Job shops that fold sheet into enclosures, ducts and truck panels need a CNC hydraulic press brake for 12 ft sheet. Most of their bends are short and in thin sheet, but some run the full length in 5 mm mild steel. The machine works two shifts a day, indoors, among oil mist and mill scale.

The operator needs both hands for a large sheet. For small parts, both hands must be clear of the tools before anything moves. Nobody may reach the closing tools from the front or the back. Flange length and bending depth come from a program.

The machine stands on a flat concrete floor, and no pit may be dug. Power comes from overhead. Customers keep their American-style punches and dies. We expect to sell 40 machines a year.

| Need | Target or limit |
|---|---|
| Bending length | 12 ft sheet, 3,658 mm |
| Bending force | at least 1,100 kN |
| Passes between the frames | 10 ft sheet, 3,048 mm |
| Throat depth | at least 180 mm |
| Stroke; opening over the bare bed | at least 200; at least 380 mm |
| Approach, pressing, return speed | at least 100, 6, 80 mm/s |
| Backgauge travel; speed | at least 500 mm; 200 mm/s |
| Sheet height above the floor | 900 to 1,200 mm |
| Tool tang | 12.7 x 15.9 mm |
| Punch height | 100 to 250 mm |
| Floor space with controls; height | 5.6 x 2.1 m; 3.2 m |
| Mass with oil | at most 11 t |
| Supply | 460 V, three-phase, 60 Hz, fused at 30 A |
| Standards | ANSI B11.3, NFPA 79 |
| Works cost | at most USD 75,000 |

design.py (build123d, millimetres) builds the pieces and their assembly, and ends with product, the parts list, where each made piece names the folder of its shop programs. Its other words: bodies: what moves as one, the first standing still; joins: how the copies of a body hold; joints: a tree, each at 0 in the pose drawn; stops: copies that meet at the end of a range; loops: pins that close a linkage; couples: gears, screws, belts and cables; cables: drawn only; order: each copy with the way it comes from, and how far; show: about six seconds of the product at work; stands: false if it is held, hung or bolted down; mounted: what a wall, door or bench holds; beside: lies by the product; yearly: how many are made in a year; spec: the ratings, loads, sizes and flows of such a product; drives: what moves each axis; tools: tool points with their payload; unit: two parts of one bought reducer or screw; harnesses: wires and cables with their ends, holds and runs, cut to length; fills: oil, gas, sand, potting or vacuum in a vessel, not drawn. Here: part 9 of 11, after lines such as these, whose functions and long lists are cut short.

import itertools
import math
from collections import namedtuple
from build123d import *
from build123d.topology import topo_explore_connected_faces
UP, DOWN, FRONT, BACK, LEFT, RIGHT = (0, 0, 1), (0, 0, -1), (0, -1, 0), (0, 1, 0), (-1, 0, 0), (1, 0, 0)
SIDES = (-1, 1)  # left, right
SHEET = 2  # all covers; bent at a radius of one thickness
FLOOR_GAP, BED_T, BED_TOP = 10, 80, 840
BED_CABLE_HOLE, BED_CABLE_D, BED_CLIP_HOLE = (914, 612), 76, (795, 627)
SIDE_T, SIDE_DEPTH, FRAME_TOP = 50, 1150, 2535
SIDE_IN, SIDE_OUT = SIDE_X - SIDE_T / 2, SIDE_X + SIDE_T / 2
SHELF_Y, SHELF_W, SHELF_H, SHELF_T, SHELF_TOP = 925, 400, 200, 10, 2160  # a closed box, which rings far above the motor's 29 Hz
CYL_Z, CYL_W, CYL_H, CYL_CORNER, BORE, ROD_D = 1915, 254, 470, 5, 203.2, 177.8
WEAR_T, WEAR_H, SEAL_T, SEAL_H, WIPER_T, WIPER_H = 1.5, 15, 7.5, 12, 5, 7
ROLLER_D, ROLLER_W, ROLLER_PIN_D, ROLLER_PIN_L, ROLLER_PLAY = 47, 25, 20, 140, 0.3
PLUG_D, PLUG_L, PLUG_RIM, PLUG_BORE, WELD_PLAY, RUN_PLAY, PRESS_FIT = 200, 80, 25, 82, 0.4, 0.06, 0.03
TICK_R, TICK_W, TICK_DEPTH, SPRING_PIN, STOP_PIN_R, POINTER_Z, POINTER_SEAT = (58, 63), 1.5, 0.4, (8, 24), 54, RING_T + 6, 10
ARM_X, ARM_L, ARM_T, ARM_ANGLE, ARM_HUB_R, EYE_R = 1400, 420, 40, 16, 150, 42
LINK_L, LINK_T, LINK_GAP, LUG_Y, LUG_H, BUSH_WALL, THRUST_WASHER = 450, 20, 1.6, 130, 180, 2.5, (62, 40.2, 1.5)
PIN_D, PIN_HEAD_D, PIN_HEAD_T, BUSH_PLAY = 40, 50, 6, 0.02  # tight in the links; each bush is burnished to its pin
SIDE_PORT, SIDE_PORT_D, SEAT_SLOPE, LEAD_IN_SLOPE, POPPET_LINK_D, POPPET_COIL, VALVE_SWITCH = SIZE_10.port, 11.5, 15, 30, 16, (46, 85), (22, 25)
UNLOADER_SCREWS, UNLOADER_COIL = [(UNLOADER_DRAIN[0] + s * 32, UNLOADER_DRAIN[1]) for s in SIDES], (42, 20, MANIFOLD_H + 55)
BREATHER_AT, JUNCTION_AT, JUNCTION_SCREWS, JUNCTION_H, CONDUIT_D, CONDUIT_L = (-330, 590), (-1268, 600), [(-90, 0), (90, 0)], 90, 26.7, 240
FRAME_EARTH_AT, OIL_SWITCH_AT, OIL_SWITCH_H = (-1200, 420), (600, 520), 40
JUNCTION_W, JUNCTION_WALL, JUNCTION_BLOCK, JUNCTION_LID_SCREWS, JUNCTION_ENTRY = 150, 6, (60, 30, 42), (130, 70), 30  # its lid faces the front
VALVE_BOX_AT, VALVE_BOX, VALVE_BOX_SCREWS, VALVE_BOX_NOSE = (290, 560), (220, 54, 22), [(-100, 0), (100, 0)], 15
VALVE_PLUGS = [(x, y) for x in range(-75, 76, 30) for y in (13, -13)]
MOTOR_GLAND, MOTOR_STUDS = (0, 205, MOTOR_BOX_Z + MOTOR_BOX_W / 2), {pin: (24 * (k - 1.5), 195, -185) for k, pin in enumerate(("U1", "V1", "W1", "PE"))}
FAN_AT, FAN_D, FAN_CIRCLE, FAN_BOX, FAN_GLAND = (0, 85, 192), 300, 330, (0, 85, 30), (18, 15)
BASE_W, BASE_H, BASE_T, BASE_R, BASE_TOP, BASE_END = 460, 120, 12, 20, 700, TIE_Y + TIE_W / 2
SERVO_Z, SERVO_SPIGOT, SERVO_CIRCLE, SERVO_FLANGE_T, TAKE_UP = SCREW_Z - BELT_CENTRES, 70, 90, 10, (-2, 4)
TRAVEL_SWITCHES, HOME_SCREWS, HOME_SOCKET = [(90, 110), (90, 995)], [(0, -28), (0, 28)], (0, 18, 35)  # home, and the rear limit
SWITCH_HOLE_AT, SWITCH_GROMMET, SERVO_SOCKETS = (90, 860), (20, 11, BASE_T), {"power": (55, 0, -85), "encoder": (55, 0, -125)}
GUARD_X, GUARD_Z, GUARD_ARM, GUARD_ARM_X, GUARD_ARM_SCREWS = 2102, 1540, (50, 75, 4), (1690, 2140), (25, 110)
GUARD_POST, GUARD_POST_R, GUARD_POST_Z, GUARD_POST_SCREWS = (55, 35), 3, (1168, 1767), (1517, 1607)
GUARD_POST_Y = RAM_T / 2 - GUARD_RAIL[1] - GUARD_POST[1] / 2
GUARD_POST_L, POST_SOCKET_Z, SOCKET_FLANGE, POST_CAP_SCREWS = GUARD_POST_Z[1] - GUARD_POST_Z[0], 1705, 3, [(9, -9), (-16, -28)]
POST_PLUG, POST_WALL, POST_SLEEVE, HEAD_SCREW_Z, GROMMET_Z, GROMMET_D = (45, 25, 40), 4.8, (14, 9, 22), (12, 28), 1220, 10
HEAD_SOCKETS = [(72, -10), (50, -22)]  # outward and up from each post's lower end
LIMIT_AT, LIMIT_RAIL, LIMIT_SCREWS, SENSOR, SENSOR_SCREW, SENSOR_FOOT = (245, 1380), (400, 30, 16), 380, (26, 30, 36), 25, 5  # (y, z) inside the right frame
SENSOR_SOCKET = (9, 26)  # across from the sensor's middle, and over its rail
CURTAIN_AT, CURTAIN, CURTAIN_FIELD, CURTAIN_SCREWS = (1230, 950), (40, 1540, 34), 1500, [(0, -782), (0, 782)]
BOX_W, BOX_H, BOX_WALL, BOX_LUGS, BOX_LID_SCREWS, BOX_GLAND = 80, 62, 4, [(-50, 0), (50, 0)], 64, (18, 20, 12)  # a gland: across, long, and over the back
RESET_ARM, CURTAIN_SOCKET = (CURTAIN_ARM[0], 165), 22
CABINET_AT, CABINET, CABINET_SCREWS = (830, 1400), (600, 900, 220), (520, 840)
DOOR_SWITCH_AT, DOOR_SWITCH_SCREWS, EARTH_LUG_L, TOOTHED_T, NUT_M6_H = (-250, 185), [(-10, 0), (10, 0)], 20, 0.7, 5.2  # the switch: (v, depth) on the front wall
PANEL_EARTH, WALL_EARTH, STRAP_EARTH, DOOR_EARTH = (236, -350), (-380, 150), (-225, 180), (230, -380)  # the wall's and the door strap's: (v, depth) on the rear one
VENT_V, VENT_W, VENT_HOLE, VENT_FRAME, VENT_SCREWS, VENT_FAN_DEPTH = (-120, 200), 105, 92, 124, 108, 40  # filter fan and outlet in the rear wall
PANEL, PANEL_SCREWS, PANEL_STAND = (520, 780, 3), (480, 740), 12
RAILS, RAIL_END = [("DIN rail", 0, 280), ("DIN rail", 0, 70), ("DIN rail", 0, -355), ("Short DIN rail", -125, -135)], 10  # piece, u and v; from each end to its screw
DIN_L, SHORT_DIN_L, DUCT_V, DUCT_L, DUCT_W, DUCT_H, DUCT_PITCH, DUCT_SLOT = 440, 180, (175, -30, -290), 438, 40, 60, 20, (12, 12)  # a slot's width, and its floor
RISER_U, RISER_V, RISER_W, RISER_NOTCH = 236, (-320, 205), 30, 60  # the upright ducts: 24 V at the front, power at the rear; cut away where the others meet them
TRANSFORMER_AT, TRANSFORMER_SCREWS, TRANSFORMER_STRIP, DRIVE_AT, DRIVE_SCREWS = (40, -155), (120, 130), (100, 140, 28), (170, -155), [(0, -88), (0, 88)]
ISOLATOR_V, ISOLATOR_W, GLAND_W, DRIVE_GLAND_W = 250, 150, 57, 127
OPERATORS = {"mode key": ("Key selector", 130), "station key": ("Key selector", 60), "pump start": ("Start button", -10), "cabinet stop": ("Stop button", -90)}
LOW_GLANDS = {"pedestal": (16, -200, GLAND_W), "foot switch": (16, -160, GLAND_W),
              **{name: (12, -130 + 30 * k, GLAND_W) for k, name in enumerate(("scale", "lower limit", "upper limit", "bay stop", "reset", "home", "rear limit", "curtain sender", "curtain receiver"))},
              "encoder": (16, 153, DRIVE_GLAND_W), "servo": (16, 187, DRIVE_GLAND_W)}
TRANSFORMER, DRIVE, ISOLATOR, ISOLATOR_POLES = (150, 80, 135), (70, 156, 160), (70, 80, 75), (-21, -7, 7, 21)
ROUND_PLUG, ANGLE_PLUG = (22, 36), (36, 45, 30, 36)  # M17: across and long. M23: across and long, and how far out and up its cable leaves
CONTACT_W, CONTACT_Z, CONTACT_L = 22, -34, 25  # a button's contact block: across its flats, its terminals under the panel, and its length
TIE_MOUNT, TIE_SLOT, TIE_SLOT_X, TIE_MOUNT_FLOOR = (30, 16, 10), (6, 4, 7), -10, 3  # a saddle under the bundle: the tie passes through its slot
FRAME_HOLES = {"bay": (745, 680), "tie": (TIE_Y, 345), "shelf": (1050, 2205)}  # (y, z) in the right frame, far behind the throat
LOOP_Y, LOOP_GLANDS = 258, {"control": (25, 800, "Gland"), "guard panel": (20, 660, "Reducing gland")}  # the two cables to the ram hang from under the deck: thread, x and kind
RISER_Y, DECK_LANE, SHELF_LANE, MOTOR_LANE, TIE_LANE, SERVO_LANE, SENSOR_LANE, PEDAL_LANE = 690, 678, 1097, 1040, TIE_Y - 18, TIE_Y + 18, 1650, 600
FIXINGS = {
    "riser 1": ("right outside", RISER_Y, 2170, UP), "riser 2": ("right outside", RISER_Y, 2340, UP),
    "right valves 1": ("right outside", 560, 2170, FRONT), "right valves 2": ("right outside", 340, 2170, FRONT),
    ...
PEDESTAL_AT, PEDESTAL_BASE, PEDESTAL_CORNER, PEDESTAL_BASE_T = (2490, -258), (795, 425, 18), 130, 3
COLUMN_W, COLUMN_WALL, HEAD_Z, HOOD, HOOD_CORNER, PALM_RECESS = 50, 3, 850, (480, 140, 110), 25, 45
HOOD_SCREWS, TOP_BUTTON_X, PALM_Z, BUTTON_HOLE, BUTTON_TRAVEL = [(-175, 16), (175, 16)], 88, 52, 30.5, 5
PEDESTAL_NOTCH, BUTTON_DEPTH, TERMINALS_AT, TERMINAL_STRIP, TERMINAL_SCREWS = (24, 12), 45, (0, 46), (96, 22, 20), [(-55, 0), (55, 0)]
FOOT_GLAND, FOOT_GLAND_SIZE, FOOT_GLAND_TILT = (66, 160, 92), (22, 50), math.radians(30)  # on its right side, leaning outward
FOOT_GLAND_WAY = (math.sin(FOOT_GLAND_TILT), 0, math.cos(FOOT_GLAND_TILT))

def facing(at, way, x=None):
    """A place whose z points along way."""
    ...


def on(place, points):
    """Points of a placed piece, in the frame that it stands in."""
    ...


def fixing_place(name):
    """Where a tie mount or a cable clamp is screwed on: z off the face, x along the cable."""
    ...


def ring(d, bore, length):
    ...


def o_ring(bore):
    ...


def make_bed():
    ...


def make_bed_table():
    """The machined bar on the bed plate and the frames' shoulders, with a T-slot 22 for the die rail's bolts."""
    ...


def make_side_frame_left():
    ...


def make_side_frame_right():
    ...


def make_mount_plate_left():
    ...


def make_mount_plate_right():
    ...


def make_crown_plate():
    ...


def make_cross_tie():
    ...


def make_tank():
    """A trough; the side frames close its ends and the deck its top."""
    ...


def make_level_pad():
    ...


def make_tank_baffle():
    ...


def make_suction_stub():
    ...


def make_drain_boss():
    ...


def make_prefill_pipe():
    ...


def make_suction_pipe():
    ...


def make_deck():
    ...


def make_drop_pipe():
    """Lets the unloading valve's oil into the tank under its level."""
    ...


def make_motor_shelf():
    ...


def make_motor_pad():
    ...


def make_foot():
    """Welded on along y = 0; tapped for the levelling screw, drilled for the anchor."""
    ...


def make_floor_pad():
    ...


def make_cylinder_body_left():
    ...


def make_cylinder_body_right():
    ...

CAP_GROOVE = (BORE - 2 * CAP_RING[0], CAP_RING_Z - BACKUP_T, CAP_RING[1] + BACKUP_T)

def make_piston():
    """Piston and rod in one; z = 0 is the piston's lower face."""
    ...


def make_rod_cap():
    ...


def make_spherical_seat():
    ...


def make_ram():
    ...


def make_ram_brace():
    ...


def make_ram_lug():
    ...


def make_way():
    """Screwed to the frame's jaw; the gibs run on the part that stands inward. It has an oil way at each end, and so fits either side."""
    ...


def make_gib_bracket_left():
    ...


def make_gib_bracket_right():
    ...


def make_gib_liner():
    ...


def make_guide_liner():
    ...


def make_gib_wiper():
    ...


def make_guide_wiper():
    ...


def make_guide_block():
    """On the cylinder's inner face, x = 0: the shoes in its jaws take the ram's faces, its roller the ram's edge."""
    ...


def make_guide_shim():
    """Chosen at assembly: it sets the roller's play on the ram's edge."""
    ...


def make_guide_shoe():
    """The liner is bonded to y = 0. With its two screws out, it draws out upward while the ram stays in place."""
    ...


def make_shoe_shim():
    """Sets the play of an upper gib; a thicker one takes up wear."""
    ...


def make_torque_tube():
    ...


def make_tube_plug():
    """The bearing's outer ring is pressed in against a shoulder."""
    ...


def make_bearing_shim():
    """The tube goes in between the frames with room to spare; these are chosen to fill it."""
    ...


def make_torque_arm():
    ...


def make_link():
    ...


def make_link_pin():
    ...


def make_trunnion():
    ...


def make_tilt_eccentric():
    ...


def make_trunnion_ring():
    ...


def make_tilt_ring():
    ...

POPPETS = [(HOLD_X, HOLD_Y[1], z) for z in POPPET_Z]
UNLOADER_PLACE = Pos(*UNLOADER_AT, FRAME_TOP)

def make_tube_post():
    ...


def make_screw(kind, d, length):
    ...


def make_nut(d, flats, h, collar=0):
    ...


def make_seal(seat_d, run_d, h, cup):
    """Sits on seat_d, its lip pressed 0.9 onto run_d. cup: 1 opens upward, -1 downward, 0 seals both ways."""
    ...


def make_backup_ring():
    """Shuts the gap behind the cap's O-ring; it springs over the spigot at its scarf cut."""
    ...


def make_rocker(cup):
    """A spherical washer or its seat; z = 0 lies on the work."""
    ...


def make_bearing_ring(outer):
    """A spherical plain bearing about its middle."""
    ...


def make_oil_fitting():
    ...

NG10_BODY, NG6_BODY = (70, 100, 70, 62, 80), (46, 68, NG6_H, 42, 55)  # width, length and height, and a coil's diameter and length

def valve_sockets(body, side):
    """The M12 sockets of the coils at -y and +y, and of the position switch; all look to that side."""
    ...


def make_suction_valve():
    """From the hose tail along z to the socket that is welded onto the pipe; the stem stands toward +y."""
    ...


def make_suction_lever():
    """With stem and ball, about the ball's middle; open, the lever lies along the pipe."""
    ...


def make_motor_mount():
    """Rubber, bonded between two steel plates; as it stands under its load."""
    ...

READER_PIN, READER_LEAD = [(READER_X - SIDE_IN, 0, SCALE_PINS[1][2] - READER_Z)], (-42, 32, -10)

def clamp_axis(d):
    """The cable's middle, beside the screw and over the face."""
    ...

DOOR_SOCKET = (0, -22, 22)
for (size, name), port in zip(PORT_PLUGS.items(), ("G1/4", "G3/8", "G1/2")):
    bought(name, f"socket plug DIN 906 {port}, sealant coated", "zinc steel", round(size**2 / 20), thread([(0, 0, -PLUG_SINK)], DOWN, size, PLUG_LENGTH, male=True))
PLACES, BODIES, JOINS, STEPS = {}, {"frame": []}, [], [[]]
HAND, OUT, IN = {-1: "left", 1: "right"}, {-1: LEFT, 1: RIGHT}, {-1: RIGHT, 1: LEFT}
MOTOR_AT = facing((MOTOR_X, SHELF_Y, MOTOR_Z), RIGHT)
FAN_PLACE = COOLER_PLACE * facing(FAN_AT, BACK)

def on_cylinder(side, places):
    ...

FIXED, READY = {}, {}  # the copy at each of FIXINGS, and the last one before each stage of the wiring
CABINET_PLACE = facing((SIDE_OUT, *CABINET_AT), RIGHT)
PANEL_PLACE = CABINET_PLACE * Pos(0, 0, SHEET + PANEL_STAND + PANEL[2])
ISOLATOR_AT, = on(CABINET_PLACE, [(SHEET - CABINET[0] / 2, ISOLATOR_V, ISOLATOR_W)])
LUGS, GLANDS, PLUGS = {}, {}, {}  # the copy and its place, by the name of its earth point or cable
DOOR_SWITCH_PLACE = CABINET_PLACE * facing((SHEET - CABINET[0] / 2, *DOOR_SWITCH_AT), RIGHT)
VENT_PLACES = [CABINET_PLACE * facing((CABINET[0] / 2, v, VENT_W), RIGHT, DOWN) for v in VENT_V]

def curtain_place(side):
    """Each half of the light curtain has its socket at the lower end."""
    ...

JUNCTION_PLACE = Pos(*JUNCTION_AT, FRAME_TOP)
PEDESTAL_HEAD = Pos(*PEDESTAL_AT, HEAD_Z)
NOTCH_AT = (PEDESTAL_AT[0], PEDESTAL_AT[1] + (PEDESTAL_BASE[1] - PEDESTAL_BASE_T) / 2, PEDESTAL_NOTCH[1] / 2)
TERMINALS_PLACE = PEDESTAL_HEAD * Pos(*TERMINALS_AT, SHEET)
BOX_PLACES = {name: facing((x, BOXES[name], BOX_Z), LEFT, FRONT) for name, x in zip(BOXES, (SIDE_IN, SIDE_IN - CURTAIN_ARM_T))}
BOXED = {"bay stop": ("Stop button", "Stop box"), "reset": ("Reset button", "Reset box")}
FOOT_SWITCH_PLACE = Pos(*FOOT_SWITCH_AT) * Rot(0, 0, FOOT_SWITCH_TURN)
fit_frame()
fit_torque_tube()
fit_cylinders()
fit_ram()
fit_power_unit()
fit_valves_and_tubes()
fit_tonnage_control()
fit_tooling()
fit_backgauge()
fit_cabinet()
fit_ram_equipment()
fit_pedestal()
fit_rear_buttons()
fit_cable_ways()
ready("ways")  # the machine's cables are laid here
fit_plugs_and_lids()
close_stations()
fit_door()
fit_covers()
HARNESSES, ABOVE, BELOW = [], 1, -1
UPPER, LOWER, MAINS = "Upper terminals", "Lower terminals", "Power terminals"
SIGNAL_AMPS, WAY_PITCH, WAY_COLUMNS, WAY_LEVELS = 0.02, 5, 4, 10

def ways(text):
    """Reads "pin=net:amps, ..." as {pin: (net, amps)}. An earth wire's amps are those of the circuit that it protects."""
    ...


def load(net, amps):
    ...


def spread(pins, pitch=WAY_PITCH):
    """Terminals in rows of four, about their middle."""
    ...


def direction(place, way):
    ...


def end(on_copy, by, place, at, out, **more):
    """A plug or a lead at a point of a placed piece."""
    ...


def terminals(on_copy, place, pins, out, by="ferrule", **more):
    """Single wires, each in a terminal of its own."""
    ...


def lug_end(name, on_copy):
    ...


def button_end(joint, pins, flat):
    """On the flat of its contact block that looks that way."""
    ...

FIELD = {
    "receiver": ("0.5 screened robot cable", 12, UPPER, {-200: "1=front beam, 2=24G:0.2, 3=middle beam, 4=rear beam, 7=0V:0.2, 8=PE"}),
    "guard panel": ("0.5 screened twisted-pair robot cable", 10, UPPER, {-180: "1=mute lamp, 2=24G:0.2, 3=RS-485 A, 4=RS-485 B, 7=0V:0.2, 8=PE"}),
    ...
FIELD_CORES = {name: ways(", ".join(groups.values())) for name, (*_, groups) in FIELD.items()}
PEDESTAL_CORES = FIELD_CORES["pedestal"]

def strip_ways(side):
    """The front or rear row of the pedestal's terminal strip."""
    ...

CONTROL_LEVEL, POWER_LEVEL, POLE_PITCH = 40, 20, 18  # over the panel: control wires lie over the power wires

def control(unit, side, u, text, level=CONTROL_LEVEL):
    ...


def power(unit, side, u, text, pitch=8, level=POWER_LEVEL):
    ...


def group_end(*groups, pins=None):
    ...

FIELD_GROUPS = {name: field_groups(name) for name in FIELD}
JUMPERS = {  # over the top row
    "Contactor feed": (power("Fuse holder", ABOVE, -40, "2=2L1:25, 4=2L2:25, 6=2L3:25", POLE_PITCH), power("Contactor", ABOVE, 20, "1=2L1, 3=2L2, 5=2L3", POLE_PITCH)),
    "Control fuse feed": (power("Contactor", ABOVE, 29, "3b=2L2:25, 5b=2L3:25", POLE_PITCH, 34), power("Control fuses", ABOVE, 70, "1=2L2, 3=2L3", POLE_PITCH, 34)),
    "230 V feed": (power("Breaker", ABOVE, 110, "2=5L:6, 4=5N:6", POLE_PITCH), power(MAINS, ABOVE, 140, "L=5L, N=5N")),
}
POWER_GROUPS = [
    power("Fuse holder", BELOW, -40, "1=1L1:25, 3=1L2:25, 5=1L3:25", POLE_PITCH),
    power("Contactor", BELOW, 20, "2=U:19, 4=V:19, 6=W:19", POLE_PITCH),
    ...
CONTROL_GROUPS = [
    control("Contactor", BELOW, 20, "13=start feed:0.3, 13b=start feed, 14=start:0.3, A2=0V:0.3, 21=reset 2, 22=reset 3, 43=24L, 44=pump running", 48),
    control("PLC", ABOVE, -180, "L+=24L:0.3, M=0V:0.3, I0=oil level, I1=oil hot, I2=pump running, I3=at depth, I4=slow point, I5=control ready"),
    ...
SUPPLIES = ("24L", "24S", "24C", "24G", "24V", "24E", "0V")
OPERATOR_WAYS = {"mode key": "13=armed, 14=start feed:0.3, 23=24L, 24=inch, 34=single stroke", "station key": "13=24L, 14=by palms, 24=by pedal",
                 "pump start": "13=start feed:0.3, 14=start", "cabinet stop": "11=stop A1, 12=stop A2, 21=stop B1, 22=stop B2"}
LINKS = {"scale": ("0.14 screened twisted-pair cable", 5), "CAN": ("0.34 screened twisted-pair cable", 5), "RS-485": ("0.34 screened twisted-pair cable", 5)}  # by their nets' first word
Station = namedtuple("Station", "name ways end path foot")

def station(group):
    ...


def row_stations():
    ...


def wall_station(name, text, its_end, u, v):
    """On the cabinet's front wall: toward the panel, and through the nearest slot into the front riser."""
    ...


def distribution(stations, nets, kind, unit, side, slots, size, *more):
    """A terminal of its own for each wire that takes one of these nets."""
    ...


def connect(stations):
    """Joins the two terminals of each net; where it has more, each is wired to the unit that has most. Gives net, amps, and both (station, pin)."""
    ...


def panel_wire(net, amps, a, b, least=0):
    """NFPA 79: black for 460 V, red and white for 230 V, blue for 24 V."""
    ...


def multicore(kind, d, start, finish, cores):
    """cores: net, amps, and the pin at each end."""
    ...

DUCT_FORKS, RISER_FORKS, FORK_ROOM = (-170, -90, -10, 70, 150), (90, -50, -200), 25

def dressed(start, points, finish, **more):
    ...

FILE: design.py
def in_duct(points):
    """The duct that takes their longest leg."""
    a, b = max(itertools.pairwise(points), key=lambda leg: math.dist(*leg))
    return {"in": f"Riser duct-{1 + (a[0] > 0)}" if a[0] == b[0] else f"Wire duct-{1 + min(range(len(DUCT_V)), key=lambda k: abs(DUCT_V[k] - a[1]))}"}


def screened_link(word, connections):
    """A data cable between two stations. It lies on the side of the duct away from its slot, where it has room to bend."""
    rows = [row for row in connections if row[0].split()[0] == word]
    (kind, d), stations = LINKS[word], [its for its, _ in rows[0][2:]]
    a, b = ((its.foot[0], its.foot[1] + LINK_LANE * its.end["out"][2], CONTROL_LEVEL) for its in stations)
    points = [a, *[(-RISER_U, its.foot[1], LINK_LEVEL) for its in stations if stations[0].foot[1] != stations[1].foot[1]], b]
    HARNESSES.append({"name": f"Panel {word} cable", "after": READY["panel"], "ends": {its.name: only(its.end, [row[k][1] for row in rows]) for k, its in enumerate(stations, 2)},
                      "runs": [dressed(stations[0].name, points, stations[1].name, **in_duct(points))],
                      "cables": [multicore(kind, d, stations[0].name, stations[1].name, [(net, amps, first[1], second[1]) for net, amps, first, second in rows])]})


def duct_harness(name, connections, side, lane, level, least=0):
    """A trunk up one riser and along the level ducts, lane off their middle, with a branch from a fork through a slot to each station."""
    stations = {its.name: its for *_, a, b in connections for its, _ in (a, b)}
    wired = {key: [pin for *_, a, b in connections for its, pin in (a, b) if its.name == key] for key in stations}
    runs = []
    for key, (_, _, _, path, (u, v)) in stations.items():
        foot, forks = ((u, v, level), [(u, at, level) for at in RISER_FORKS]) if abs(u) == RISER_U else ((u, v + lane, level), [(at, v + lane, level) for at in DUCT_FORKS])
        runs.append([key, *path, foot, min((at for at in forks if math.dist(at, foot) >= FORK_ROOM), key=lambda at: math.dist(at, foot))])
    forks = {run[-1] for run in runs}
    forks |= {(side * RISER_U, v, level) for _, v, _ in forks}
    for line in [[at for at in forks if at[1] == v + lane] for v in DUCT_V] + [[at for at in forks if at[0] == side * RISER_U]]:
        runs += map(list, itertools.pairwise(sorted(line)))
    for fork in sorted(forks):  # the trunk ends at its last branch, and where only two runs meet they are one
        meeting = [run if run[-1] == fork else run[::-1] for run in runs if fork in (run[0], run[-1])]
        if len(meeting) < 3:
            corner = [fork] * (fork[0] == side * RISER_U and fork[1] - lane in DUCT_V)
            runs = [run for run in runs if fork not in (run[0], run[-1])] + [a[:-1] + corner + b[-2::-1] for a, b in itertools.pairwise(meeting)]
            forks.remove(fork)
    names = {fork: f"fork {k}" for k, fork in enumerate(sorted(forks), 1)}

    runs = [dressed(names.get(run[0], run[0]), run[1:-1], names.get(run[-1], run[-1]), **in_duct(run) if run[0] in names and run[-1] in names else {}) for run in runs]
    HARNESSES.append({"name": name, "after": READY["panel"], "ends": {key: only(its.end, wired[key]) for key, its in stations.items()}, "runs": runs,
                      "holds": {key: {"at": list(on(PANEL_PLACE, [at])[0]), "along": list(UP if abs(at[0]) == RISER_U else BACK)} for at, key in names.items()},
                      "wires": [panel_wire(net, amps, (a.name, first), (b.name, second), least) for net, amps, (a, first), (b, second) in connections]})


def only(its_end, pins):
    return {**its_end, "pins": {pin: its_end["pins"][pin] for pin in pins}} if "pins" in its_end else its_end


ISOLATOR_PLACE, WALL_U = facing(ISOLATOR_AT, FRONT), CABINET[0] / 2 - 28  # wires go between wall and panel here
INNER_GROUPS = [group._replace(side=-group.side) for groups in FIELD_GROUPS.values() for group in groups if group.unit != MAINS]
POWER_LANE, LINK_LANE, LINK_LEVEL = 5, 13, 52


def isolator_end(side, pins):
    return terminals("Isolator-1", ISOLATOR_PLACE, {pin: (x, side * ISOLATOR[1] / 2, -ISOLATOR[2] / 2) for pin, x in zip(pins, ISOLATOR_POLES)}, (0, side, 0))


def wire_panel():
    """Gives the groups of the two distributors: the earth bar, and the fuse terminals."""
    top, middle, low = (v + POWER_LANE for v in DUCT_V)
    off_wall, outer = SHEET + PANEL_STAND + PANEL[2], DIN_L / 2 - DUCT_PITCH
    feed = ways("2=1L1, 4=1L2, 6=1L3, PE=PE:25")
    mains = [*map(station, POWER_GROUPS),
             Station("Isolator", feed, isolator_end(BELOW, feed), [(-WALL_U, DUCT_V[0] - 5, ISOLATOR_W - off_wall), (-WALL_U, top, POWER_LEVEL)], (-outer, DUCT_V[0])),
             Station("Panel earth", ways("1=PE:25"), lug_end("panel", "Mounting panel-1"), [(RISER_U, low - 30, 8), (RISER_U, low, POWER_LEVEL)], (outer, DUCT_V[2])),
             Station("Wall earth", ways("1=PE:25"), lug_end("wall", "Cabinet-1"), [(WALL_U + 15, low, WALL_EARTH[1] - off_wall), (WALL_U, low, POWER_LEVEL)], (outer, DUCT_V[2]))]
    bar = distribution(mains, ["PE"], power, "Earth bar", BELOW, range(-80, -200, -DUCT_PITCH), 2, 10)
    connections = list(connect(mains + [*map(station, bar)]))
    duct_harness("Panel power", connections, 1, POWER_LANE, POWER_LEVEL, 1.5)
    fan = end("Filter fan-1", "lead", VENT_PLACES[0], (0, (VENT_HOLE - 1) / 2, WALL_U - CABINET[0] / 2), BACK)
    logic = [*map(station, CONTROL_GROUPS), *row_stations(),
             *[wall_station(joint, text, button_end(joint, ways(text), LEFT), -CABINET[0] / 2 - CONTACT_Z, OPERATORS[joint][1]) for joint, text in OPERATOR_WAYS.items()],
             wall_station("Door switch", "1=24S, 2=door 2, 3=0V, 4=door 1", end("Door switch-1", "M12 4", DOOR_SWITCH_PLACE, DOOR_SOCKET, FRONT),
                          SHEET + DOOR_SOCKET[2] - CABINET[0] / 2, DOOR_SWITCH_AT[0]),
             Station("Filter fan", ways("+=24L:0.2, -=0V:0.2"), fan, [(WALL_U, DUCT_V[1], w) for w in (VENT_W - off_wall, CONTROL_LEVEL)], (outer, DUCT_V[1]))]
    fused = distribution(logic, SUPPLIES, control, "Fuse terminals", ABOVE, range(-200, -120, DUCT_PITCH), 8)
    connections = list(connect(logic + [*map(station, fused)]))
    duct_harness("Panel control", [row for row in connections if row[0].split()[0] not in LINKS], -1, 0, CONTROL_LEVEL)
    for word in LINKS:
        screened_link(word, connections)
    for name, (a, b) in JUMPERS.items():
        over = [(group.u, RAILS[0][2] + 100, group.level) for group in (a, b)]
        HARNESSES.append({"name": name, "after": READY["panel"], "ends": {"a": group_end(a), "b": group_end(b)}, "runs": [dressed("a", over, "b")],
                          "wires": [panel_wire(net, amps, ("a", first), ("b", second)) for (first, (net, amps)), second in zip(a.ways.items(), b.ways)]})
    return bar + fused


GROUPS = wire_panel() + POWER_GROUPS + CONTROL_GROUPS + INNER_GROUPS + [group for groups in (*FIELD_GROUPS.values(), *JUMPERS.values()) for group in groups]

# ---- The machine's cables. A route lists ends, holds by name, and the points that the fitter leads the cable through between them
STAND_OFF = {"M8": 30, "M12": 40, "M17": 52, "D-sub": 33, "pluggable": 9, "ferrule": 5, "ring": 11}  # from a socket's mouth to the free cable
# where cables meet or a cover ends, and the way that they run there
BREAKOUTS = {"bay fork": ((1705, FRAME_HOLES["bay"][0], 770), DOWN), "walkway 1": ((2330, 545, NOTCH_AT[2]), (1, -0.1, 0)), "walkway 2": ((2530, 400, NOTCH_AT[2]), (-0.1, -1, 0))}
COVERS = {("walkway 1", "walkway 2"): "sleeve"}  # against feet and offcuts, between machine and pedestal
# free lengths where a cable hangs or lies on the floor, from this hold to the next
HANGING = {"control clamp": 950, "panel clamp": 810, "control case": 530, "transmitter clamp": 1415, "pedal clamp": 960, "pedestal clamp": 713, "walkway 1": 287, "walkway 2": 449, "Notch grommet": 1048}
GRIPS = {f"{name} gland": (gland, place * Pos(0, 0, 8)) for name, (gland, place) in GLANDS.items()}  # a copy that closes round the cable, which runs along z
GRIPS.update({name: (f"{name}-1", at * facing((0, -(BOX_W + BOX_GLAND[1]) / 2, BOX_GLAND[2]), BACK)) for name, at in BOX_PLACES.items()})
GRIPS.update({name: (f"{name}-1", PLACES[name][0]) for name in ("Cord grip", "Gauge grommet")})
GRIPS.update({f"{HAND[s]} grommet": (f"Grommet-{k}", at) for (k, s), at in zip(enumerate(SIDES, 1), PLACES["Grommet"])})
GRIPS["Notch grommet"] = "Notch grommet-1", facing(NOTCH_AT, FRONT)
Lead = namedtuple("Lead", "name kind d cores route")


def hold(name, sizes):
    """sizes: of the cables that pass it."""
    if name in BREAKOUTS:
        at, along = BREAKOUTS[name]
        return {"at": list(at), "along": list(Vector(along).normalized())}
    if name in GRIPS:
        grip, place = GRIPS[name]
        return {"by": grip, "at": list(place.position), "along": direction(place, UP)}
    place, bundle = fixing_place(name), sum(sizes) if len(sizes) < 3 else 1.2 * math.hypot(*sizes)
    how, at = ("by", (0, *clamp_axis(FIXINGS[name][4]))) if len(FIXINGS[name]) > 4 else ("tie", (TIE_SLOT_X, 0, TIE_MOUNT[2] + bundle / 2))
    return {how: FIXED[name], "at": list(on(place, [at])[0]), "along": direction(place, RIGHT), **({"after": READY["gauge"]} if FIXINGS[name][0] == "gauge base" else {})}

def free_end(its):
    """Where the free cable starts at an end or a hold, and the line that it follows there."""
    at, out = Vector(its["at"]), Vector(its.get("out") or its["along"])
    reach = 0 if "drawn" in its else STAND_OFF.get(its.get("by", "tie").split()[0], 0)
    return (at + (out + Vector(its["exit"])) * reach / 2, Vector(its["exit"])) if "exit" in its else (at + out * reach, out)


def cut_length(places, first, last):
    """Of the smooth curve through these places that starts and ends in those directions."""
    legs = [b - a for a, b in itertools.pairwise(places)]
    headings = [first, *[(a.normalized() * b.length + b.normalized() * a.length).normalized() for a, b in itertools.pairwise(legs)], last]
    return math.ceil(sum(Bezier(at, at + a * leg.length * 0.36, at + leg - b * leg.length * 0.36, at + leg).length for at, leg, a, b in zip(places, legs, headings, headings[1:])))


def harness(name, *leads):
    """Cables that are tied together. Each is cut to the smooth curve through its route, unless it hangs; behind a strip its cores go on singly, dressed by hand."""
    ends, bundles, routes, cables, wires, runs = {}, {}, [], [], [], {}
    for title, kind, d, cores, route in leads:
        its_ends = [item for item in route if isinstance(item, dict)]
        keys = [f"{title} {word}" for word in (("from", "to") if len(its_ends) == 2 else ("from", "strip", "to"))]
        ends.update(zip(keys, its_ends))
        for item in route:
            if isinstance(item, str):
                bundles.setdefault(item, []).append(d)
        routes.append([keys[its_ends.index(item)] if isinstance(item, dict) else item for item in route])
        cables.append(multicore(kind, d, *keys[:2], cores))
        if len(keys) > 2:
            wires += [[net, f"{keys[1]}.{pin}", f"{keys[2]}.{pin}", f"{kind.split()[0]} mm2 {colour}", *amps] for net, _, pin, colour, *amps in cables[-1]["cores"]]
    holds = {key: hold(key, sizes) for key, sizes in bundles.items()}
    for route in routes:
        places, lines = zip(*[free_end(ends.get(item) or holds[item]) if isinstance(item, str) else (Vector(item), None) for item in route])
        for a, b in itertools.pairwise(k for k, item in enumerate(route) if isinstance(item, str)):
            onward = [lines[k] * math.copysign(1, lines[k].dot(places[min(k + 1, len(route) - 1)] - places[max(k - 1, 0)])) for k in (a, b)]
            points = [list(at) for at in route[a + 1:b]]
            if route[a].endswith(" strip"):
                runs[route[a]] = {"via": [route[a], *points, route[b]], "dressed": True}
            elif (span := frozenset((route[a], route[b]))) in runs:
                runs[span]["cover"] = "ties"
            else:
                runs[span] = {"via": [route[a], HANGING.get(route[a]) or cut_length(places[a:b + 1], *onward), *points, route[b]]}
                if (route[a], route[b]) in COVERS:
                    runs[span]["cover"] = COVERS[route[a], route[b]]
    HARNESSES.append({"name": name, "after": READY["ways"], "ends": ends, "holds": holds, "runs": list(runs.values()), "cables": cables, "wires": wires})


def lead(name, kind, d, text, *route):
    """A cable that is wired pin for pin."""
    return Lead(name, kind, d, [(net, amps, pin, pin) for pin, (net, amps) in ways(text).items()], route)


def outgoing(name, *route):
    """From its terminals in the cabinet, through its gland."""
    groups = FIELD_GROUPS[name]
    cores = [(net, amps, first, last) for first, (last, (net, amps)) in zip([pin for group in groups for pin in group.ways], FIELD_CORES[name].items())]
    return Lead(name, *FIELD[name][:2], cores, (group_end(*groups), f"{name} gland", *route))


def series(word, *numbers):
    return [f"{word} {k}" for k in numbers]


def plug_end(name, on_copy, by, at=(0, 0, ROUND_PLUG[1]), out=UP):
    plug, place = PLUGS[name]
    return end(on_copy, by, place, at, out, drawn=plug, fitted_in_place=True)


def strip(at, along):
    return {"by": "strip", "at": list(at), "along": list(along)}


def single(name, after, start, points, finish, wires, length=None):
    """Wires from one end to another: dressed, or with a free length. wires: net, the pin at each end, size and colour, amps."""
    run = ["from", length, *points, "to"] if length else {"via": ["from", *points, "to"], "dressed": True}
    HARNESSES.append({"name": name, "after": after, "ends": {"from": start, "to": finish}, "runs": [run],
                      "wires": [[net, f"from.{a}", f"to.{b}", *rest] for net, a, b, *rest in wires]})


# Supply, pump motor and fan: up the right frame, through it, and along the motor shelf
FEEDER = "L1=L1:25, L2=L2:25, L3=L3:25, PE=PE"
JUNCTION_WAYS = spread(ways(FEEDER), 12)


def through(hole, dy=0, dz=0):
    """Both mouths of a grommet in the right frame, from outside."""
    return [(x, FRAME_HOLES[hole][0] + dy, FRAME_HOLES[hole][1] + dz) for x in (SIDE_OUT, SIDE_IN)]


single("Works feeder", READY["ways"], {"by": "open", "at": list(on(JUNCTION_PLACE, [(0, 0, JUNCTION_H + CONDUIT_L)])[0]), "out": list(DOWN)}, [],
       terminals("Junction box-1", JUNCTION_PLACE, {pin: (x, 0, JUNCTION_BLOCK[2]) for pin, (x, _) in JUNCTION_WAYS.items()}, UP),
       [(net, pin, pin, f"6 mm2 {'green-yellow' if net == 'PE' else 'black'} 600 V", *load(net, amps)) for pin, (net, amps) in ways(FEEDER).items()])
harness("Frame earth", lead("earth", "6 PVC cable", 6, "1=PE", end("Junction box-1", "ferrule", JUNCTION_PLACE, (JUNCTION_BLOCK[0] / 2, 0, JUNCTION_ENTRY), RIGHT), "frame earth gland",
                            *on(JUNCTION_PLACE, [(130, -35, JUNCTION_ENTRY), (90, -100, 22)]), lug_end("frame", "Deck-1")))
single("Door strap", "@door", lug_end("strap", "Cabinet-1"), [list(at) for at in on(CABINET_PLACE, [(265, -300, 165), (215, -290, 150), (205, -290, 190)])], lug_end("door", "Cabinet door-1"),
       [("PE", 1, 1, "6 mm2 green-yellow flex")], 290)
single("Pump strap", READY["ways"], lug_end("bell", "Bell housing-1"), [[185, SHELF_Y + 60, 2205]], lug_end("shelf", "Motor shelf-1"), [("PE", 1, 1, "6 mm2 green-yellow flex")], 190)
harness("Mains",
        lead("supply", "6 PVC cable", 13.4, FEEDER, isolator_end(ABOVE, ways(FEEDER)), "supply gland", (1760, 650, 2050), "supply", (1705, 1000, 2160), *through("shelf", -8, 8),
             *series("shelf", *range(9)), (JUNCTION_AT[0], 810, 2270), (JUNCTION_AT[0], 790, 2490), "junction gland",
             terminals("Junction box-1", JUNCTION_PLACE, {pin: (x, JUNCTION_BLOCK[1] / 2, JUNCTION_ENTRY) for pin, (x, _) in JUNCTION_WAYS.items()}, BACK)),
        outgoing("motor", (1715, 1050, 2120), *through("shelf", 9, -5), "shelf 0", *series("motor", 1, 2, 3), (370, 1060, 2270), (320, 1030, 2500), (200, 950, 2590), "motor box gland",
                 terminals("Motor-1", MOTOR_AT, MOTOR_STUDS, UP, "ring M6", row=list(UP))),
        outgoing("fan", (1700, 1020, 2130), *through("shelf", -6, -10), *series("shelf", *range(7)), (-840, 1065, 2185), end("Fan motor-1", "lead", FAN_PLACE * Pos(*FAN_BOX), (0, FAN_GLAND[1], 0), BACK)))

# Over the deck: to the ram, the valves and the laser's transmitter
VALVE_BOX_PLACE, UP_THE_FRAME = Pos(*VALVE_BOX_AT, FRAME_TOP), ("riser 1", "riser 2", (1705, RISER_Y, 2470), (1660, 684, 2555), (1570, DECK_LANE, 2585), "deck 1")
APPROACH_PORTS = {-1: (2, 4), 1: (6, 8)}


def port(k):
    return end("Valve box-1", "M12 5", VALVE_BOX_PLACE, (*VALVE_PLUGS[k], VALVE_BOX[2]), UP)


def over_port(k, dx=0, dy=0, z=2650):
    return VALVE_BOX_AT[0] + VALVE_PLUGS[k][0] + dx, VALVE_BOX_AT[1] + VALVE_PLUGS[k][1] + dy, z


def approach_lead(side, k):
    """Coil and switch of one approach valve. It arches over the delivery tube into the lane at the deck's rear edge."""
    number, hand = APPROACH_PORTS[side][k], HAND[side]
    if side < 0:
        way = [*series("deck", *range(5, 11)), (-1630, 335, 2570), (-1680, 335, 2510), *series("left valves", 1, 2)]
    else:
        way = [*series("deck", 4, 3, 2), *UP_THE_FRAME[::-1], (1680, 650, 2100), *series("right valves", 1, 2)]
    valve = end(f"Approach valve-{k + 2 + side}", "M12 5", facing(on_cylinder(side, POPPETS)[k], BACK), (0, 0, POPPET_COIL[1] + VALVE_SWITCH[1]), UP, exit=list(IN[side]))
    return lead(f"{hand} approach {k + 1}", "0.5 PUR cable", 6, f"1=24S, 2={hand} shut {k + 1}, 3=0V:0.8, 4={hand} approach {k + 1}:0.8, 5=PE",
                port(number), over_port(number, 15 * side, 50), *way, valve)


def service_loop(name, clamp, turn):
    """From its gland under the deck down to turn, round under the crown plate, and up into the clamp on the ram."""
    fixed, moving = Vector(LOOP_GLANDS[name][1], LOOP_Y, turn), Vector(*hold(clamp, [])["at"][:2], turn)
    return [f"{name} loop gland", tuple(fixed), tuple((fixed + moving) / 2 - Vector(UP) * (fixed - moving).length / 2), tuple(moving), clamp]


harness("Deck",
        outgoing("control", *UP_THE_FRAME, (1350, 620, 2558), "ram cables 1", (1270, 315, 2592), "ram cables 2", (980, LOOP_Y, 2610), (860, LOOP_Y, 2630), (LOOP_GLANDS["control"][1], LOOP_Y, FRAME_TOP),
                 *service_loop("control", "control clamp", 2150), (1075, 45, 2480), (1130, 2, 2525), (1228, -48, 2420), (1290, -55, 2260), (1360, -100, 2050),
                 plug_end("control", "Control case-1", "M23 17", (ANGLE_PLUG[3], 0, ANGLE_PLUG[2]), RIGHT)),
        outgoing("guard panel", *UP_THE_FRAME, "ram cables 1", "ram cables 2", (900, 285, 2565), (715, 265, 2600), (LOOP_GLANDS["guard panel"][1], LOOP_Y, FRAME_TOP),
                 *service_loop("guard panel", "panel clamp", 2120), (905, 62, 2395), (935, 0, 2432), (965, -55, 2365), (995, -45, 2228), (1047, -45, 2104), (1144, -60, 2010),
                 "control case", (1395, -140, 1895), (1395, -115, 1690), plug_end("guard panel", "Guard panel-1", "M17 8")),
        outgoing("transmitter", *UP_THE_FRAME, *series("deck", *range(2, 9)), (-880, 230, 2555), "deck front", (-1236, 120, 2572), (-1320, 120, 2647), (-1426, 120, 2697), (-1515, 120, 2710),
                 (-1600, 120, 2660), (-1700, 200, 2545), (-1695, 340, 2450), "transmitter clamp", (-1690, 630, 2380), (-1750, 670, 2210), (-1790, 520, 2080), (-1795, 320, 1995),
                 (-1790, 150, 1900), (-1812, 65, 1825), (-1860, 55, 1748), plug_end("transmitter", "Post socket-1", "M17 8")),
        outgoing("valve box", *UP_THE_FRAME, *series("deck", 2, 3), end("Valve box-1", "lead", VALVE_BOX_PLACE, (VALVE_BOX[0] / 2 + VALVE_BOX_NOSE, 0, VALVE_BOX[2] / 2), RIGHT)),
        *[approach_lead(s, k) for s in SIDES for k in range(len(POPPETS))])
harness("Receiver", outgoing("receiver", (1700, 575, 2150), "receiver clamp", (1690, 540, 2480), (1810, 510, 2540), (1915, 440, 2370), (1870, 290, 2070), (1820, 190, 1880), (1860, 80, 1730),
                             plug_end("receiver", "Post socket-2", "M17 8")))


def valve_lead(name, text, number, valve, body, side, mouth, *way):
    """To one of the sockets of a valve on the manifold."""
    return lead(name, "0.5 PUR cable", 5, text, port(number), *way, end(f"{valve}-1", "M12 5", PLACES[valve][0], valve_sockets(body, side)[mouth], (side, 0, 0)))


def coil(net):
    amps = next(amps for its, amps in FIELD_CORES["valve box"].values() if its == net)
    return f"3=0V:{amps}, 4={net}:{amps}, 5=PE"


harness("Manifold",
        valve_lead("down", coil("down"), 3, "Directional valve", NG10_BODY, 1, 0, over_port(3, 0, -45), "manifold", (240, 310, 2650), (130, 250, 2715)),
        valve_lead("spool switch", "1=24S, 3=0V, 4=spool centred", 5, "Directional valve", NG10_BODY, 1, 2, over_port(5, 0, -45), "manifold", (230, 345, 2660), (130, 325, 2720)),
        valve_lead("decompression", coil("decompression"), 7, "Decompression valve", NG6_BODY, -1, 1, over_port(7, -5, -45), "manifold", (265, 290, 2635)),
        valve_lead("decompression switch", "1=24S, 3=0V, 4=decompression open", 9, "Decompression valve", NG6_BODY, -1, 2, over_port(9, -15, -45), "manifold", (245, 325, 2635)))
harness("Up valve", valve_lead("up", coil("up"), 1, "Directional valve", NG10_BODY, 1, 1, over_port(1, -40, -35, 2700), (50, 450, 2720)))
harness("Low-speed valve", valve_lead("low speed", coil("low speed"), 0, "Low-speed valve", NG6_BODY, -1, 1, over_port(0, -40, -15, 2670), (85, 480, 2675)))
harness("Unloading valve", lead("unloading", "0.5 PUR cable", 5, coil("unloading"), port(10), over_port(10, 70, 5, 2690), end("Unloading valve-1", "M12 5", UNLOADER_PLACE, UNLOADER_COIL, UP, exit=list(LEFT))))
harness("Oil switch", lead("oil", "0.34 PUR cable", 5, "1=24S, 2=oil hot, 3=0V, 4=oil level", port(11), over_port(11, 115, -12, 2700),
                           end("Oil switch-1", "M12 4", PLACES["Oil switch"][0], (0, 0, OIL_SWITCH_H), UP)))


def head_lead(side, name):
    """From a post's socket down its hollow, outside the sleeves, and through the grommet to the head."""
    k, (x, z), lane = 1 + (side > 0), HEAD_SOCKETS[side > 0], POST_PLUG[0] / 3
    way = [(side * (GUARD_X + u), GUARD_POST_Y, v) for u, v in ((lane - 3, POST_SOCKET_Z - 30), *[(lane, at) for at in GUARD_POST_SCREWS[::-1]], (0, GROMMET_Z + 120), (-5, GROMMET_Z + 25))]
    head = end(f"Laser {name}-1", "M12 8", PLACES[f"Laser {name}"][0], (side * x, 0, z), UP, fitted_in_place=True)
    return lead(name, "0.25 PUR cable", 5, *FIELD[name][3].values(), end(f"Post socket-{k}", "lead", PLACES["Post socket"][k - 1], (0, 0, -6), DOWN), *way, f"{HAND[side]} grommet",
                (side * (GUARD_X + x - 10) - 2, GUARD_POST_Y, GROMMET_Z - 2), head)


harness("Transmitter head", head_lead(-1, "transmitter"))
harness("Receiver head", head_lead(1, "receiver"))

# Into the bay: scale, limits, the two button boxes, and the foot switch
INTO_BAY = ("bay fork", *through("bay", 4, 6), (1550, FRAME_HOLES["bay"][0], 750), "bay 1", "bay 2")
TO_SENSORS = (*INTO_BAY, "bay 3", (1583, 715, 1615), "bay 4")


def limit_end(k):
    return end(f"Ram sensor-{k}", "M8 3", PLACES["Ram sensor"][k - 1], (SENSOR[0] / 2, *SENSOR_SOCKET), RIGHT)


def into_box(joint):
    """The jacket ends inside the gland. The cores pass under the button to its upper side, which is long enough to wire the lid in the hand."""
    box = BOXED[joint][1]
    inside, *loop = on(BOX_PLACES[box], [(0, y, z) for y, z in ((-28, BOX_GLAND[2]), (30, BOX_GLAND[2]), (30, BOX_H + SHEET + CONTACT_Z))])
    return box, strip(inside, UP), *loop, button_end(joint, FIELD_CORES[joint], UP)


harness("Bay",
        outgoing("scale", *TO_SENSORS, (1585, 555, 1580), "scale clamp", (1580, 530, 1200), (1565, 475, 1130), (1560, 425, 1230), (1558, 415, 1380),
                 end("Scale reader-1", "lead", PLACES["Scale reader"][0], READER_LEAD, BACK)),
        outgoing("lower limit", *TO_SENSORS, "bay 5", (1588, 375, 1570), "limit clamp", (1585, 360, 1080), (1570, 305, 1020), (1560, 250, 1090), limit_end(1)),
        outgoing("upper limit", *TO_SENSORS, "bay 5", (1570, 300, SENSOR_LANE), limit_end(2)),
        outgoing("bay stop", *INTO_BAY, (1583, 790, 1250), "boxes", (1586, 985, 1240), *into_box("bay stop")),
        outgoing("reset", *INTO_BAY, "boxes", "reset", (1603, 1230, 1240), (1585, 1320, 1280), *into_box("reset")))
harness("Foot switch", outgoing("foot switch", (1700, 695, 700), *through("bay", -10, -8), (1550, 660, 625), *series("pedal", 1, 2), (1540, 85, PEDAL_LANE), "pedal 3", "pedal clamp", (980, 95, PEDAL_LANE),
                                *[(BED_CABLE_HOLE[0], s * BED_T / 2, 590) for s in (1, -1)], (895, -85, 520), (700, -135, 260),
                                end("Foot switch-1", "lead", FOOT_SWITCH_PLACE * facing(FOOT_GLAND, FOOT_GLAND_WAY), (0, 0, FOOT_GLAND_SIZE[1]), UP)))

# Along the cross tie: the backgauge's switches and servo, and the light curtain
ONTO_TIE = ("gauge drop", (1700, 975, 420), *through("tie", -12, 6), *series("tie", 1, 2, 3, 4))
TO_SWITCHES = (*ONTO_TIE, (150, 920, 400), "Gauge grommet")


def switch_end(k):
    return end(f"Home switch-{k}", "M12 4", PLACES["Home switch"][k - 1], HOME_SOCKET, BACK, after=READY["gauge"])


def curtain_end(side, name):
    return end(f"{name}-1", "M12 5", curtain_place(side), (0, -CURTAIN[1] / 2, CURTAIN_SOCKET), FRONT)


def servo_lead(name, gland, kind, d, text, plug, by):
    """From the drive's plug straight down through its gland."""
    _, u, depth = LOW_GLANDS[gland]
    drive = end("Servo drive-1", plug, CABINET_PLACE, (u, DRIVE_AT[1] - DRIVE[1] / 2, depth), FRONT, row=list(RIGHT), fitted_in_place=True)
    return lead(name, kind, d, text, drive, f"{gland} gland", "servo drop", (1705, 1042, 420), *through("tie", 10, -2), *series("servo", 1, 2, 3, 4), (200, 1055, 350), "servo leg",
                (165, BASE_END + SERVO_SOCKETS[name][2] + 10, SERVO_Z - 25), end("Servo-1", by, PLACES["Servo"][0], SERVO_SOCKETS[name], RIGHT))


harness("Cross tie",
        outgoing("home", *TO_SWITCHES, (SWITCH_HOLE_AT[0], 815, 740), *series("base", 1, 2, 3), switch_end(1)),
        outgoing("rear limit", *TO_SWITCHES, switch_end(2)),
        outgoing("curtain sender", *ONTO_TIE, *series("tie", 5, 6, 7, 8), (-1510, 1060, 325), "curtain", (-1550, 1130, 110), (-1565, 1195, 80), curtain_end(-1, "Curtain sender")))
harness("Curtain receiver", outgoing("curtain receiver", *series("curtain drop", 1, 2), (1660, 1170, 110), (1605, 1220, 80), curtain_end(1, "Curtain receiver")))
harness("Servo",
        servo_lead("power", "servo", "1.5 screened servo cable", 9.5, "1=servo U:4, 2=servo V:4, 3=servo W:4, 4=PE", "pluggable 5.08 4", "M17 4"),
        servo_lead("encoder", "encoder", "0.25 screened twisted-pair cable", 8.5, "1=encoder 5V:0.15, 2=encoder 0V:0.15, 3=data+, 4=data-, 5=clock+, 6=clock-", "D-sub 9", "M17 8"))

# The pedestal's cable lies on the floor, and goes under the base's edge and up the column
harness("Pedestal", outgoing("pedestal", *series("pedestal", 1, 2), "pedestal clamp", (1720, 620, 25), "walkway 1", (2480, 510, NOTCH_AT[2]), "walkway 2", "Notch grommet",
                             (PEDESTAL_AT[0], PEDESTAL_AT[1] + 30, NOTCH_AT[2]),
                             (PEDESTAL_AT[0], PEDESTAL_AT[1] - 8, 45), (*PEDESTAL_AT, 300), "Cord grip", strip((*PEDESTAL_AT, HEAD_Z + 30), UP),
                             *on(PEDESTAL_HEAD, [(0, 0, 80), (0, TERMINALS_AT[1] + TERMINAL_STRIP[1] / 4, 80)]), terminals("Terminal strip-1", TERMINALS_PLACE, strip_ways(1), UP)))
# joint: the button's pin for each way of the strip, and the corners of its wires; those to the hood are long enough to wire it in the hand
PEDESTAL_BUTTONS = {"left palm": ({"1": "13", "2": "14", "3": "22"}, [(-36, 40, PALM_Z), (-100, 40, 25), (-125, -45, 25), (-161, -45, PALM_Z)]),
                    "ram up": ({"4": "13", "5": "14"}, [(-16, 40, PALM_Z), (-30, 0, PALM_Z), (-45, -45, 25), (-TOP_BUTTON_X, -50, 30), (-TOP_BUTTON_X, -45, HOOD[2] + CONTACT_Z)]),
                    "stop": ({"6": "11", "7": "12", "8": "21", "9": "22"}, [(8, 40, PALM_Z), (30, 0, PALM_Z), (45, -45, 25), (TOP_BUTTON_X, -50, 30), (TOP_BUTTON_X, -45, HOOD[2] + CONTACT_Z)]),
                    "right palm": ({"10": "13", "11": "14", "12": "22"}, [(36, 40, PALM_Z), (100, 40, 25), (125, -45, 25), (161, -45, PALM_Z)])}
for joint, (pins, corners) in PEDESTAL_BUTTONS.items():
    single(f"Pedestal {joint}", READY["ways"], terminals("Terminal strip-1", TERMINALS_PLACE, {way: strip_ways(-1)[way] for way in pins}, UP),
           [list(at) for at in on(PEDESTAL_HEAD, corners)], button_end(joint, pins.values(), FRONT), [(PEDESTAL_CORES[way][0], way, pin, "0.75 mm2 blue", SIGNAL_AMPS) for way, pin in pins.items()])


def placed(name, piece):
    return [at * piece for at in PLACES[name]]


def hinge(name, parent, moves, at, axis, **more):
    return {"name": name, "type": "hinge", "on": parent, "moves": moves, "at": list(at), "axis": list(axis), **more}


def slide(name, parent, moves, at, axis, travel, **more):
    return {"name": name, "type": "slide", "on": parent, "moves": moves, "at": list(at), "axis": list(axis), "range": list(travel), **more}


if __name__ == "__main__":
    assembly = Compound(children=[
        *placed("Bed", make_bed()),  # Bed
        *placed("Side frame left", make_side_frame_left()),  # Side frame left
        *placed("Side frame right", make_side_frame_right()),  # Side frame right
        *placed("Bed table", make_bed_table()),  # Bed table
        *placed("Cross tie", make_cross_tie()),  # Cross tie
        *placed("Mount plate left", make_mount_plate_left()),  # Mount plate left
        *placed("Mount plate right", make_mount_plate_right()),  # Mount plate right
        *placed("Crown plate", make_crown_plate()),  # Crown plate
        *placed("Tank", make_tank()),  # Tank
        *placed("Tank baffle", make_tank_baffle()),  # Tank baffle
        *placed("Suction stub", make_suction_stub()),  # Suction stub
        *placed("Suction pipe", make_suction_pipe()),  # Suction pipe
        *placed("Suction valve", make_suction_valve()),  # Suction valve
        *placed("Suction lever", make_suction_lever()),  # Suction lever
        *placed("Drain boss", make_drain_boss()),  # Drain boss
        *placed("Prefill pipe", make_prefill_pipe()),  # Prefill pipe
        *placed("Deck", make_deck()),  # Deck
        *placed("Drop pipe", make_drop_pipe()),  # Drop pipe
        *placed("Level pad", make_level_pad()),  # Level pad
        *placed("Motor shelf", make_motor_shelf()),  # Motor shelf
        *placed("Motor pad", make_motor_pad()),  # Motor pad
        *placed("Motor mount", make_motor_mount()),  # Motor mount
        *placed("Tube post", make_tube_post()),  # Tube post
        *placed("Foot", make_foot()),  # Foot
        *placed("Nut M24", make_nut(24, 36, 21.5)),  # Nut M24
        *placed("Hex bolt M24x80", make_screw("Hex bolt", 24, 80)),  # Hex bolt M24x80
        *placed("Floor pad", make_floor_pad()),  # Floor pad
        *placed("Stud M20x90", make_screw("Stud", 20, 90)),  # Stud M20x90
        *placed("Washer M20", ring(37, 21, 3)),  # Washer M20
        *placed("Lock nut M20", make_nut(20, 30, 18, 6)),  # Lock nut M20
        *placed("Way", make_way()),  # Way
        *placed("Cap screw M16x40", make_screw("Cap screw", 16, 40)),  # Cap screw M16x40
        *placed("Oil fitting", make_oil_fitting()),  # Oil fitting
        *placed("Torque tube", make_torque_tube()),  # Torque tube
        *placed("Torque arm", make_torque_arm()),  # Torque arm
        *placed("Tube plug", make_tube_plug()),  # Tube plug
        *placed("Tube bearing outer", make_bearing_ring(True)),  # Tube bearing outer
        *placed("Tube bearing inner", make_bearing_ring(False)),  # Tube bearing inner
        *placed("Link bush", ring(PIN_D + 2 * BUSH_WALL + 0.05, PIN_D + BUSH_PLAY, ARM_T)),  # Link bush
        *placed("Bearing shim", make_bearing_shim()),  # Bearing shim
        *placed("Tilt eccentric", make_tilt_eccentric()),  # Tilt eccentric
        *placed("Tilt ring", make_tilt_ring()),  # Tilt ring
        *placed("Hex bolt M12x45", make_screw("Hex bolt", 12, 45)),  # Hex bolt M12x45
        *placed("Spring pin", ring(SPRING_PIN[0], 5, SPRING_PIN[1])),  # Spring pin
        *placed("Trunnion", make_trunnion()),  # Trunnion
        *placed("Trunnion ring", make_trunnion_ring()),  # Trunnion ring
        *placed("Piston", make_piston()),  # Piston
        *placed("Piston seal", make_seal(BORE - 2 * SEAL_T, BORE, SEAL_H, 0)),  # Piston seal
        *placed("Piston wear band", ring(BORE - RUN_PLAY, BORE - 2 * WEAR_T, WEAR_H)),  # Piston wear band
        *placed("Rod cap", make_rod_cap()),  # Rod cap
        *placed("Rod seal", make_seal(ROD_D + 2 * SEAL_T, ROD_D, SEAL_H, 1)),  # Rod seal
        *placed("Rod wiper", make_seal(ROD_D + 2 * WIPER_T, ROD_D, WIPER_H, -1)),  # Rod wiper
        *placed("Rod wear band", ring(ROD_D + 2 * WEAR_T, ROD_D + RUN_PLAY, WEAR_H)),  # Rod wear band
        *placed("Cap back-up ring", make_backup_ring()),  # Cap back-up ring
        *placed("Cap O-ring", o_ring(CAP_GROOVE[0])),  # Cap O-ring
        *placed("Cylinder body left", make_cylinder_body_left()),  # Cylinder body left
        *placed("Cap screw M12x45", make_screw("Cap screw", 12, 45)),  # Cap screw M12x45
        *placed("Hex bolt M24x100", make_screw("Hex bolt", 24, 100)),  # Hex bolt M24x100
        *placed("Cylinder body right", make_cylinder_body_right()),  # Cylinder body right
        *placed("Spherical seat", make_spherical_seat()),  # Spherical seat
        *placed("Ram", make_ram()),  # Ram

        *placed("Ram brace", make_ram_brace()),  # Ram brace
        *placed("Ram lug", make_ram_lug()),  # Ram lug
        *placed("Gib bracket left", make_gib_bracket_left()),  # Gib bracket left
        *placed("Cap screw M16x100", make_screw("Cap screw", 16, 100)),  # Cap screw M16x100
        *placed("Gib liner", make_gib_liner()),  # Gib liner
        *placed("Gib wiper", make_gib_wiper()),  # Gib wiper
        *placed("Gib bracket right", make_gib_bracket_right()),  # Gib bracket right
        *placed("Washer seat", make_rocker(True)),  # Washer seat
        *placed("Spherical washer", make_rocker(False)),  # Spherical washer
        *placed("Hex bolt M24x110", make_screw("Hex bolt", 24, 110)),  # Hex bolt M24x110
        *placed("Guide block", make_guide_block()),  # Guide block
        *placed("Guide shoe", make_guide_shoe()),  # Guide shoe
        *placed("Guide liner", make_guide_liner()),  # Guide liner
        *placed("Guide wiper", make_guide_wiper()),  # Guide wiper
        *placed("Shoe shim", make_shoe_shim()),  # Shoe shim
        *placed("Guide shim", make_guide_shim()),  # Guide shim
        *placed("Guide roller", ring(ROLLER_D, ROLLER_PIN_D + 0.04, ROLLER_W)),  # Guide roller
        *placed("Roller pin", ring(ROLLER_PIN_D, 0, ROLLER_PIN_L)),  # Roller pin
        *placed("Cap screw M12x110", make_screw("Cap screw", 12, 110)),  # Cap screw M12x110
        *placed("Link", make_link()),  # Link
        *placed("Thrust washer", ring(*THRUST_WASHER)),  # Thrust washer
        *placed("Link pin", make_link_pin()),  # Link pin
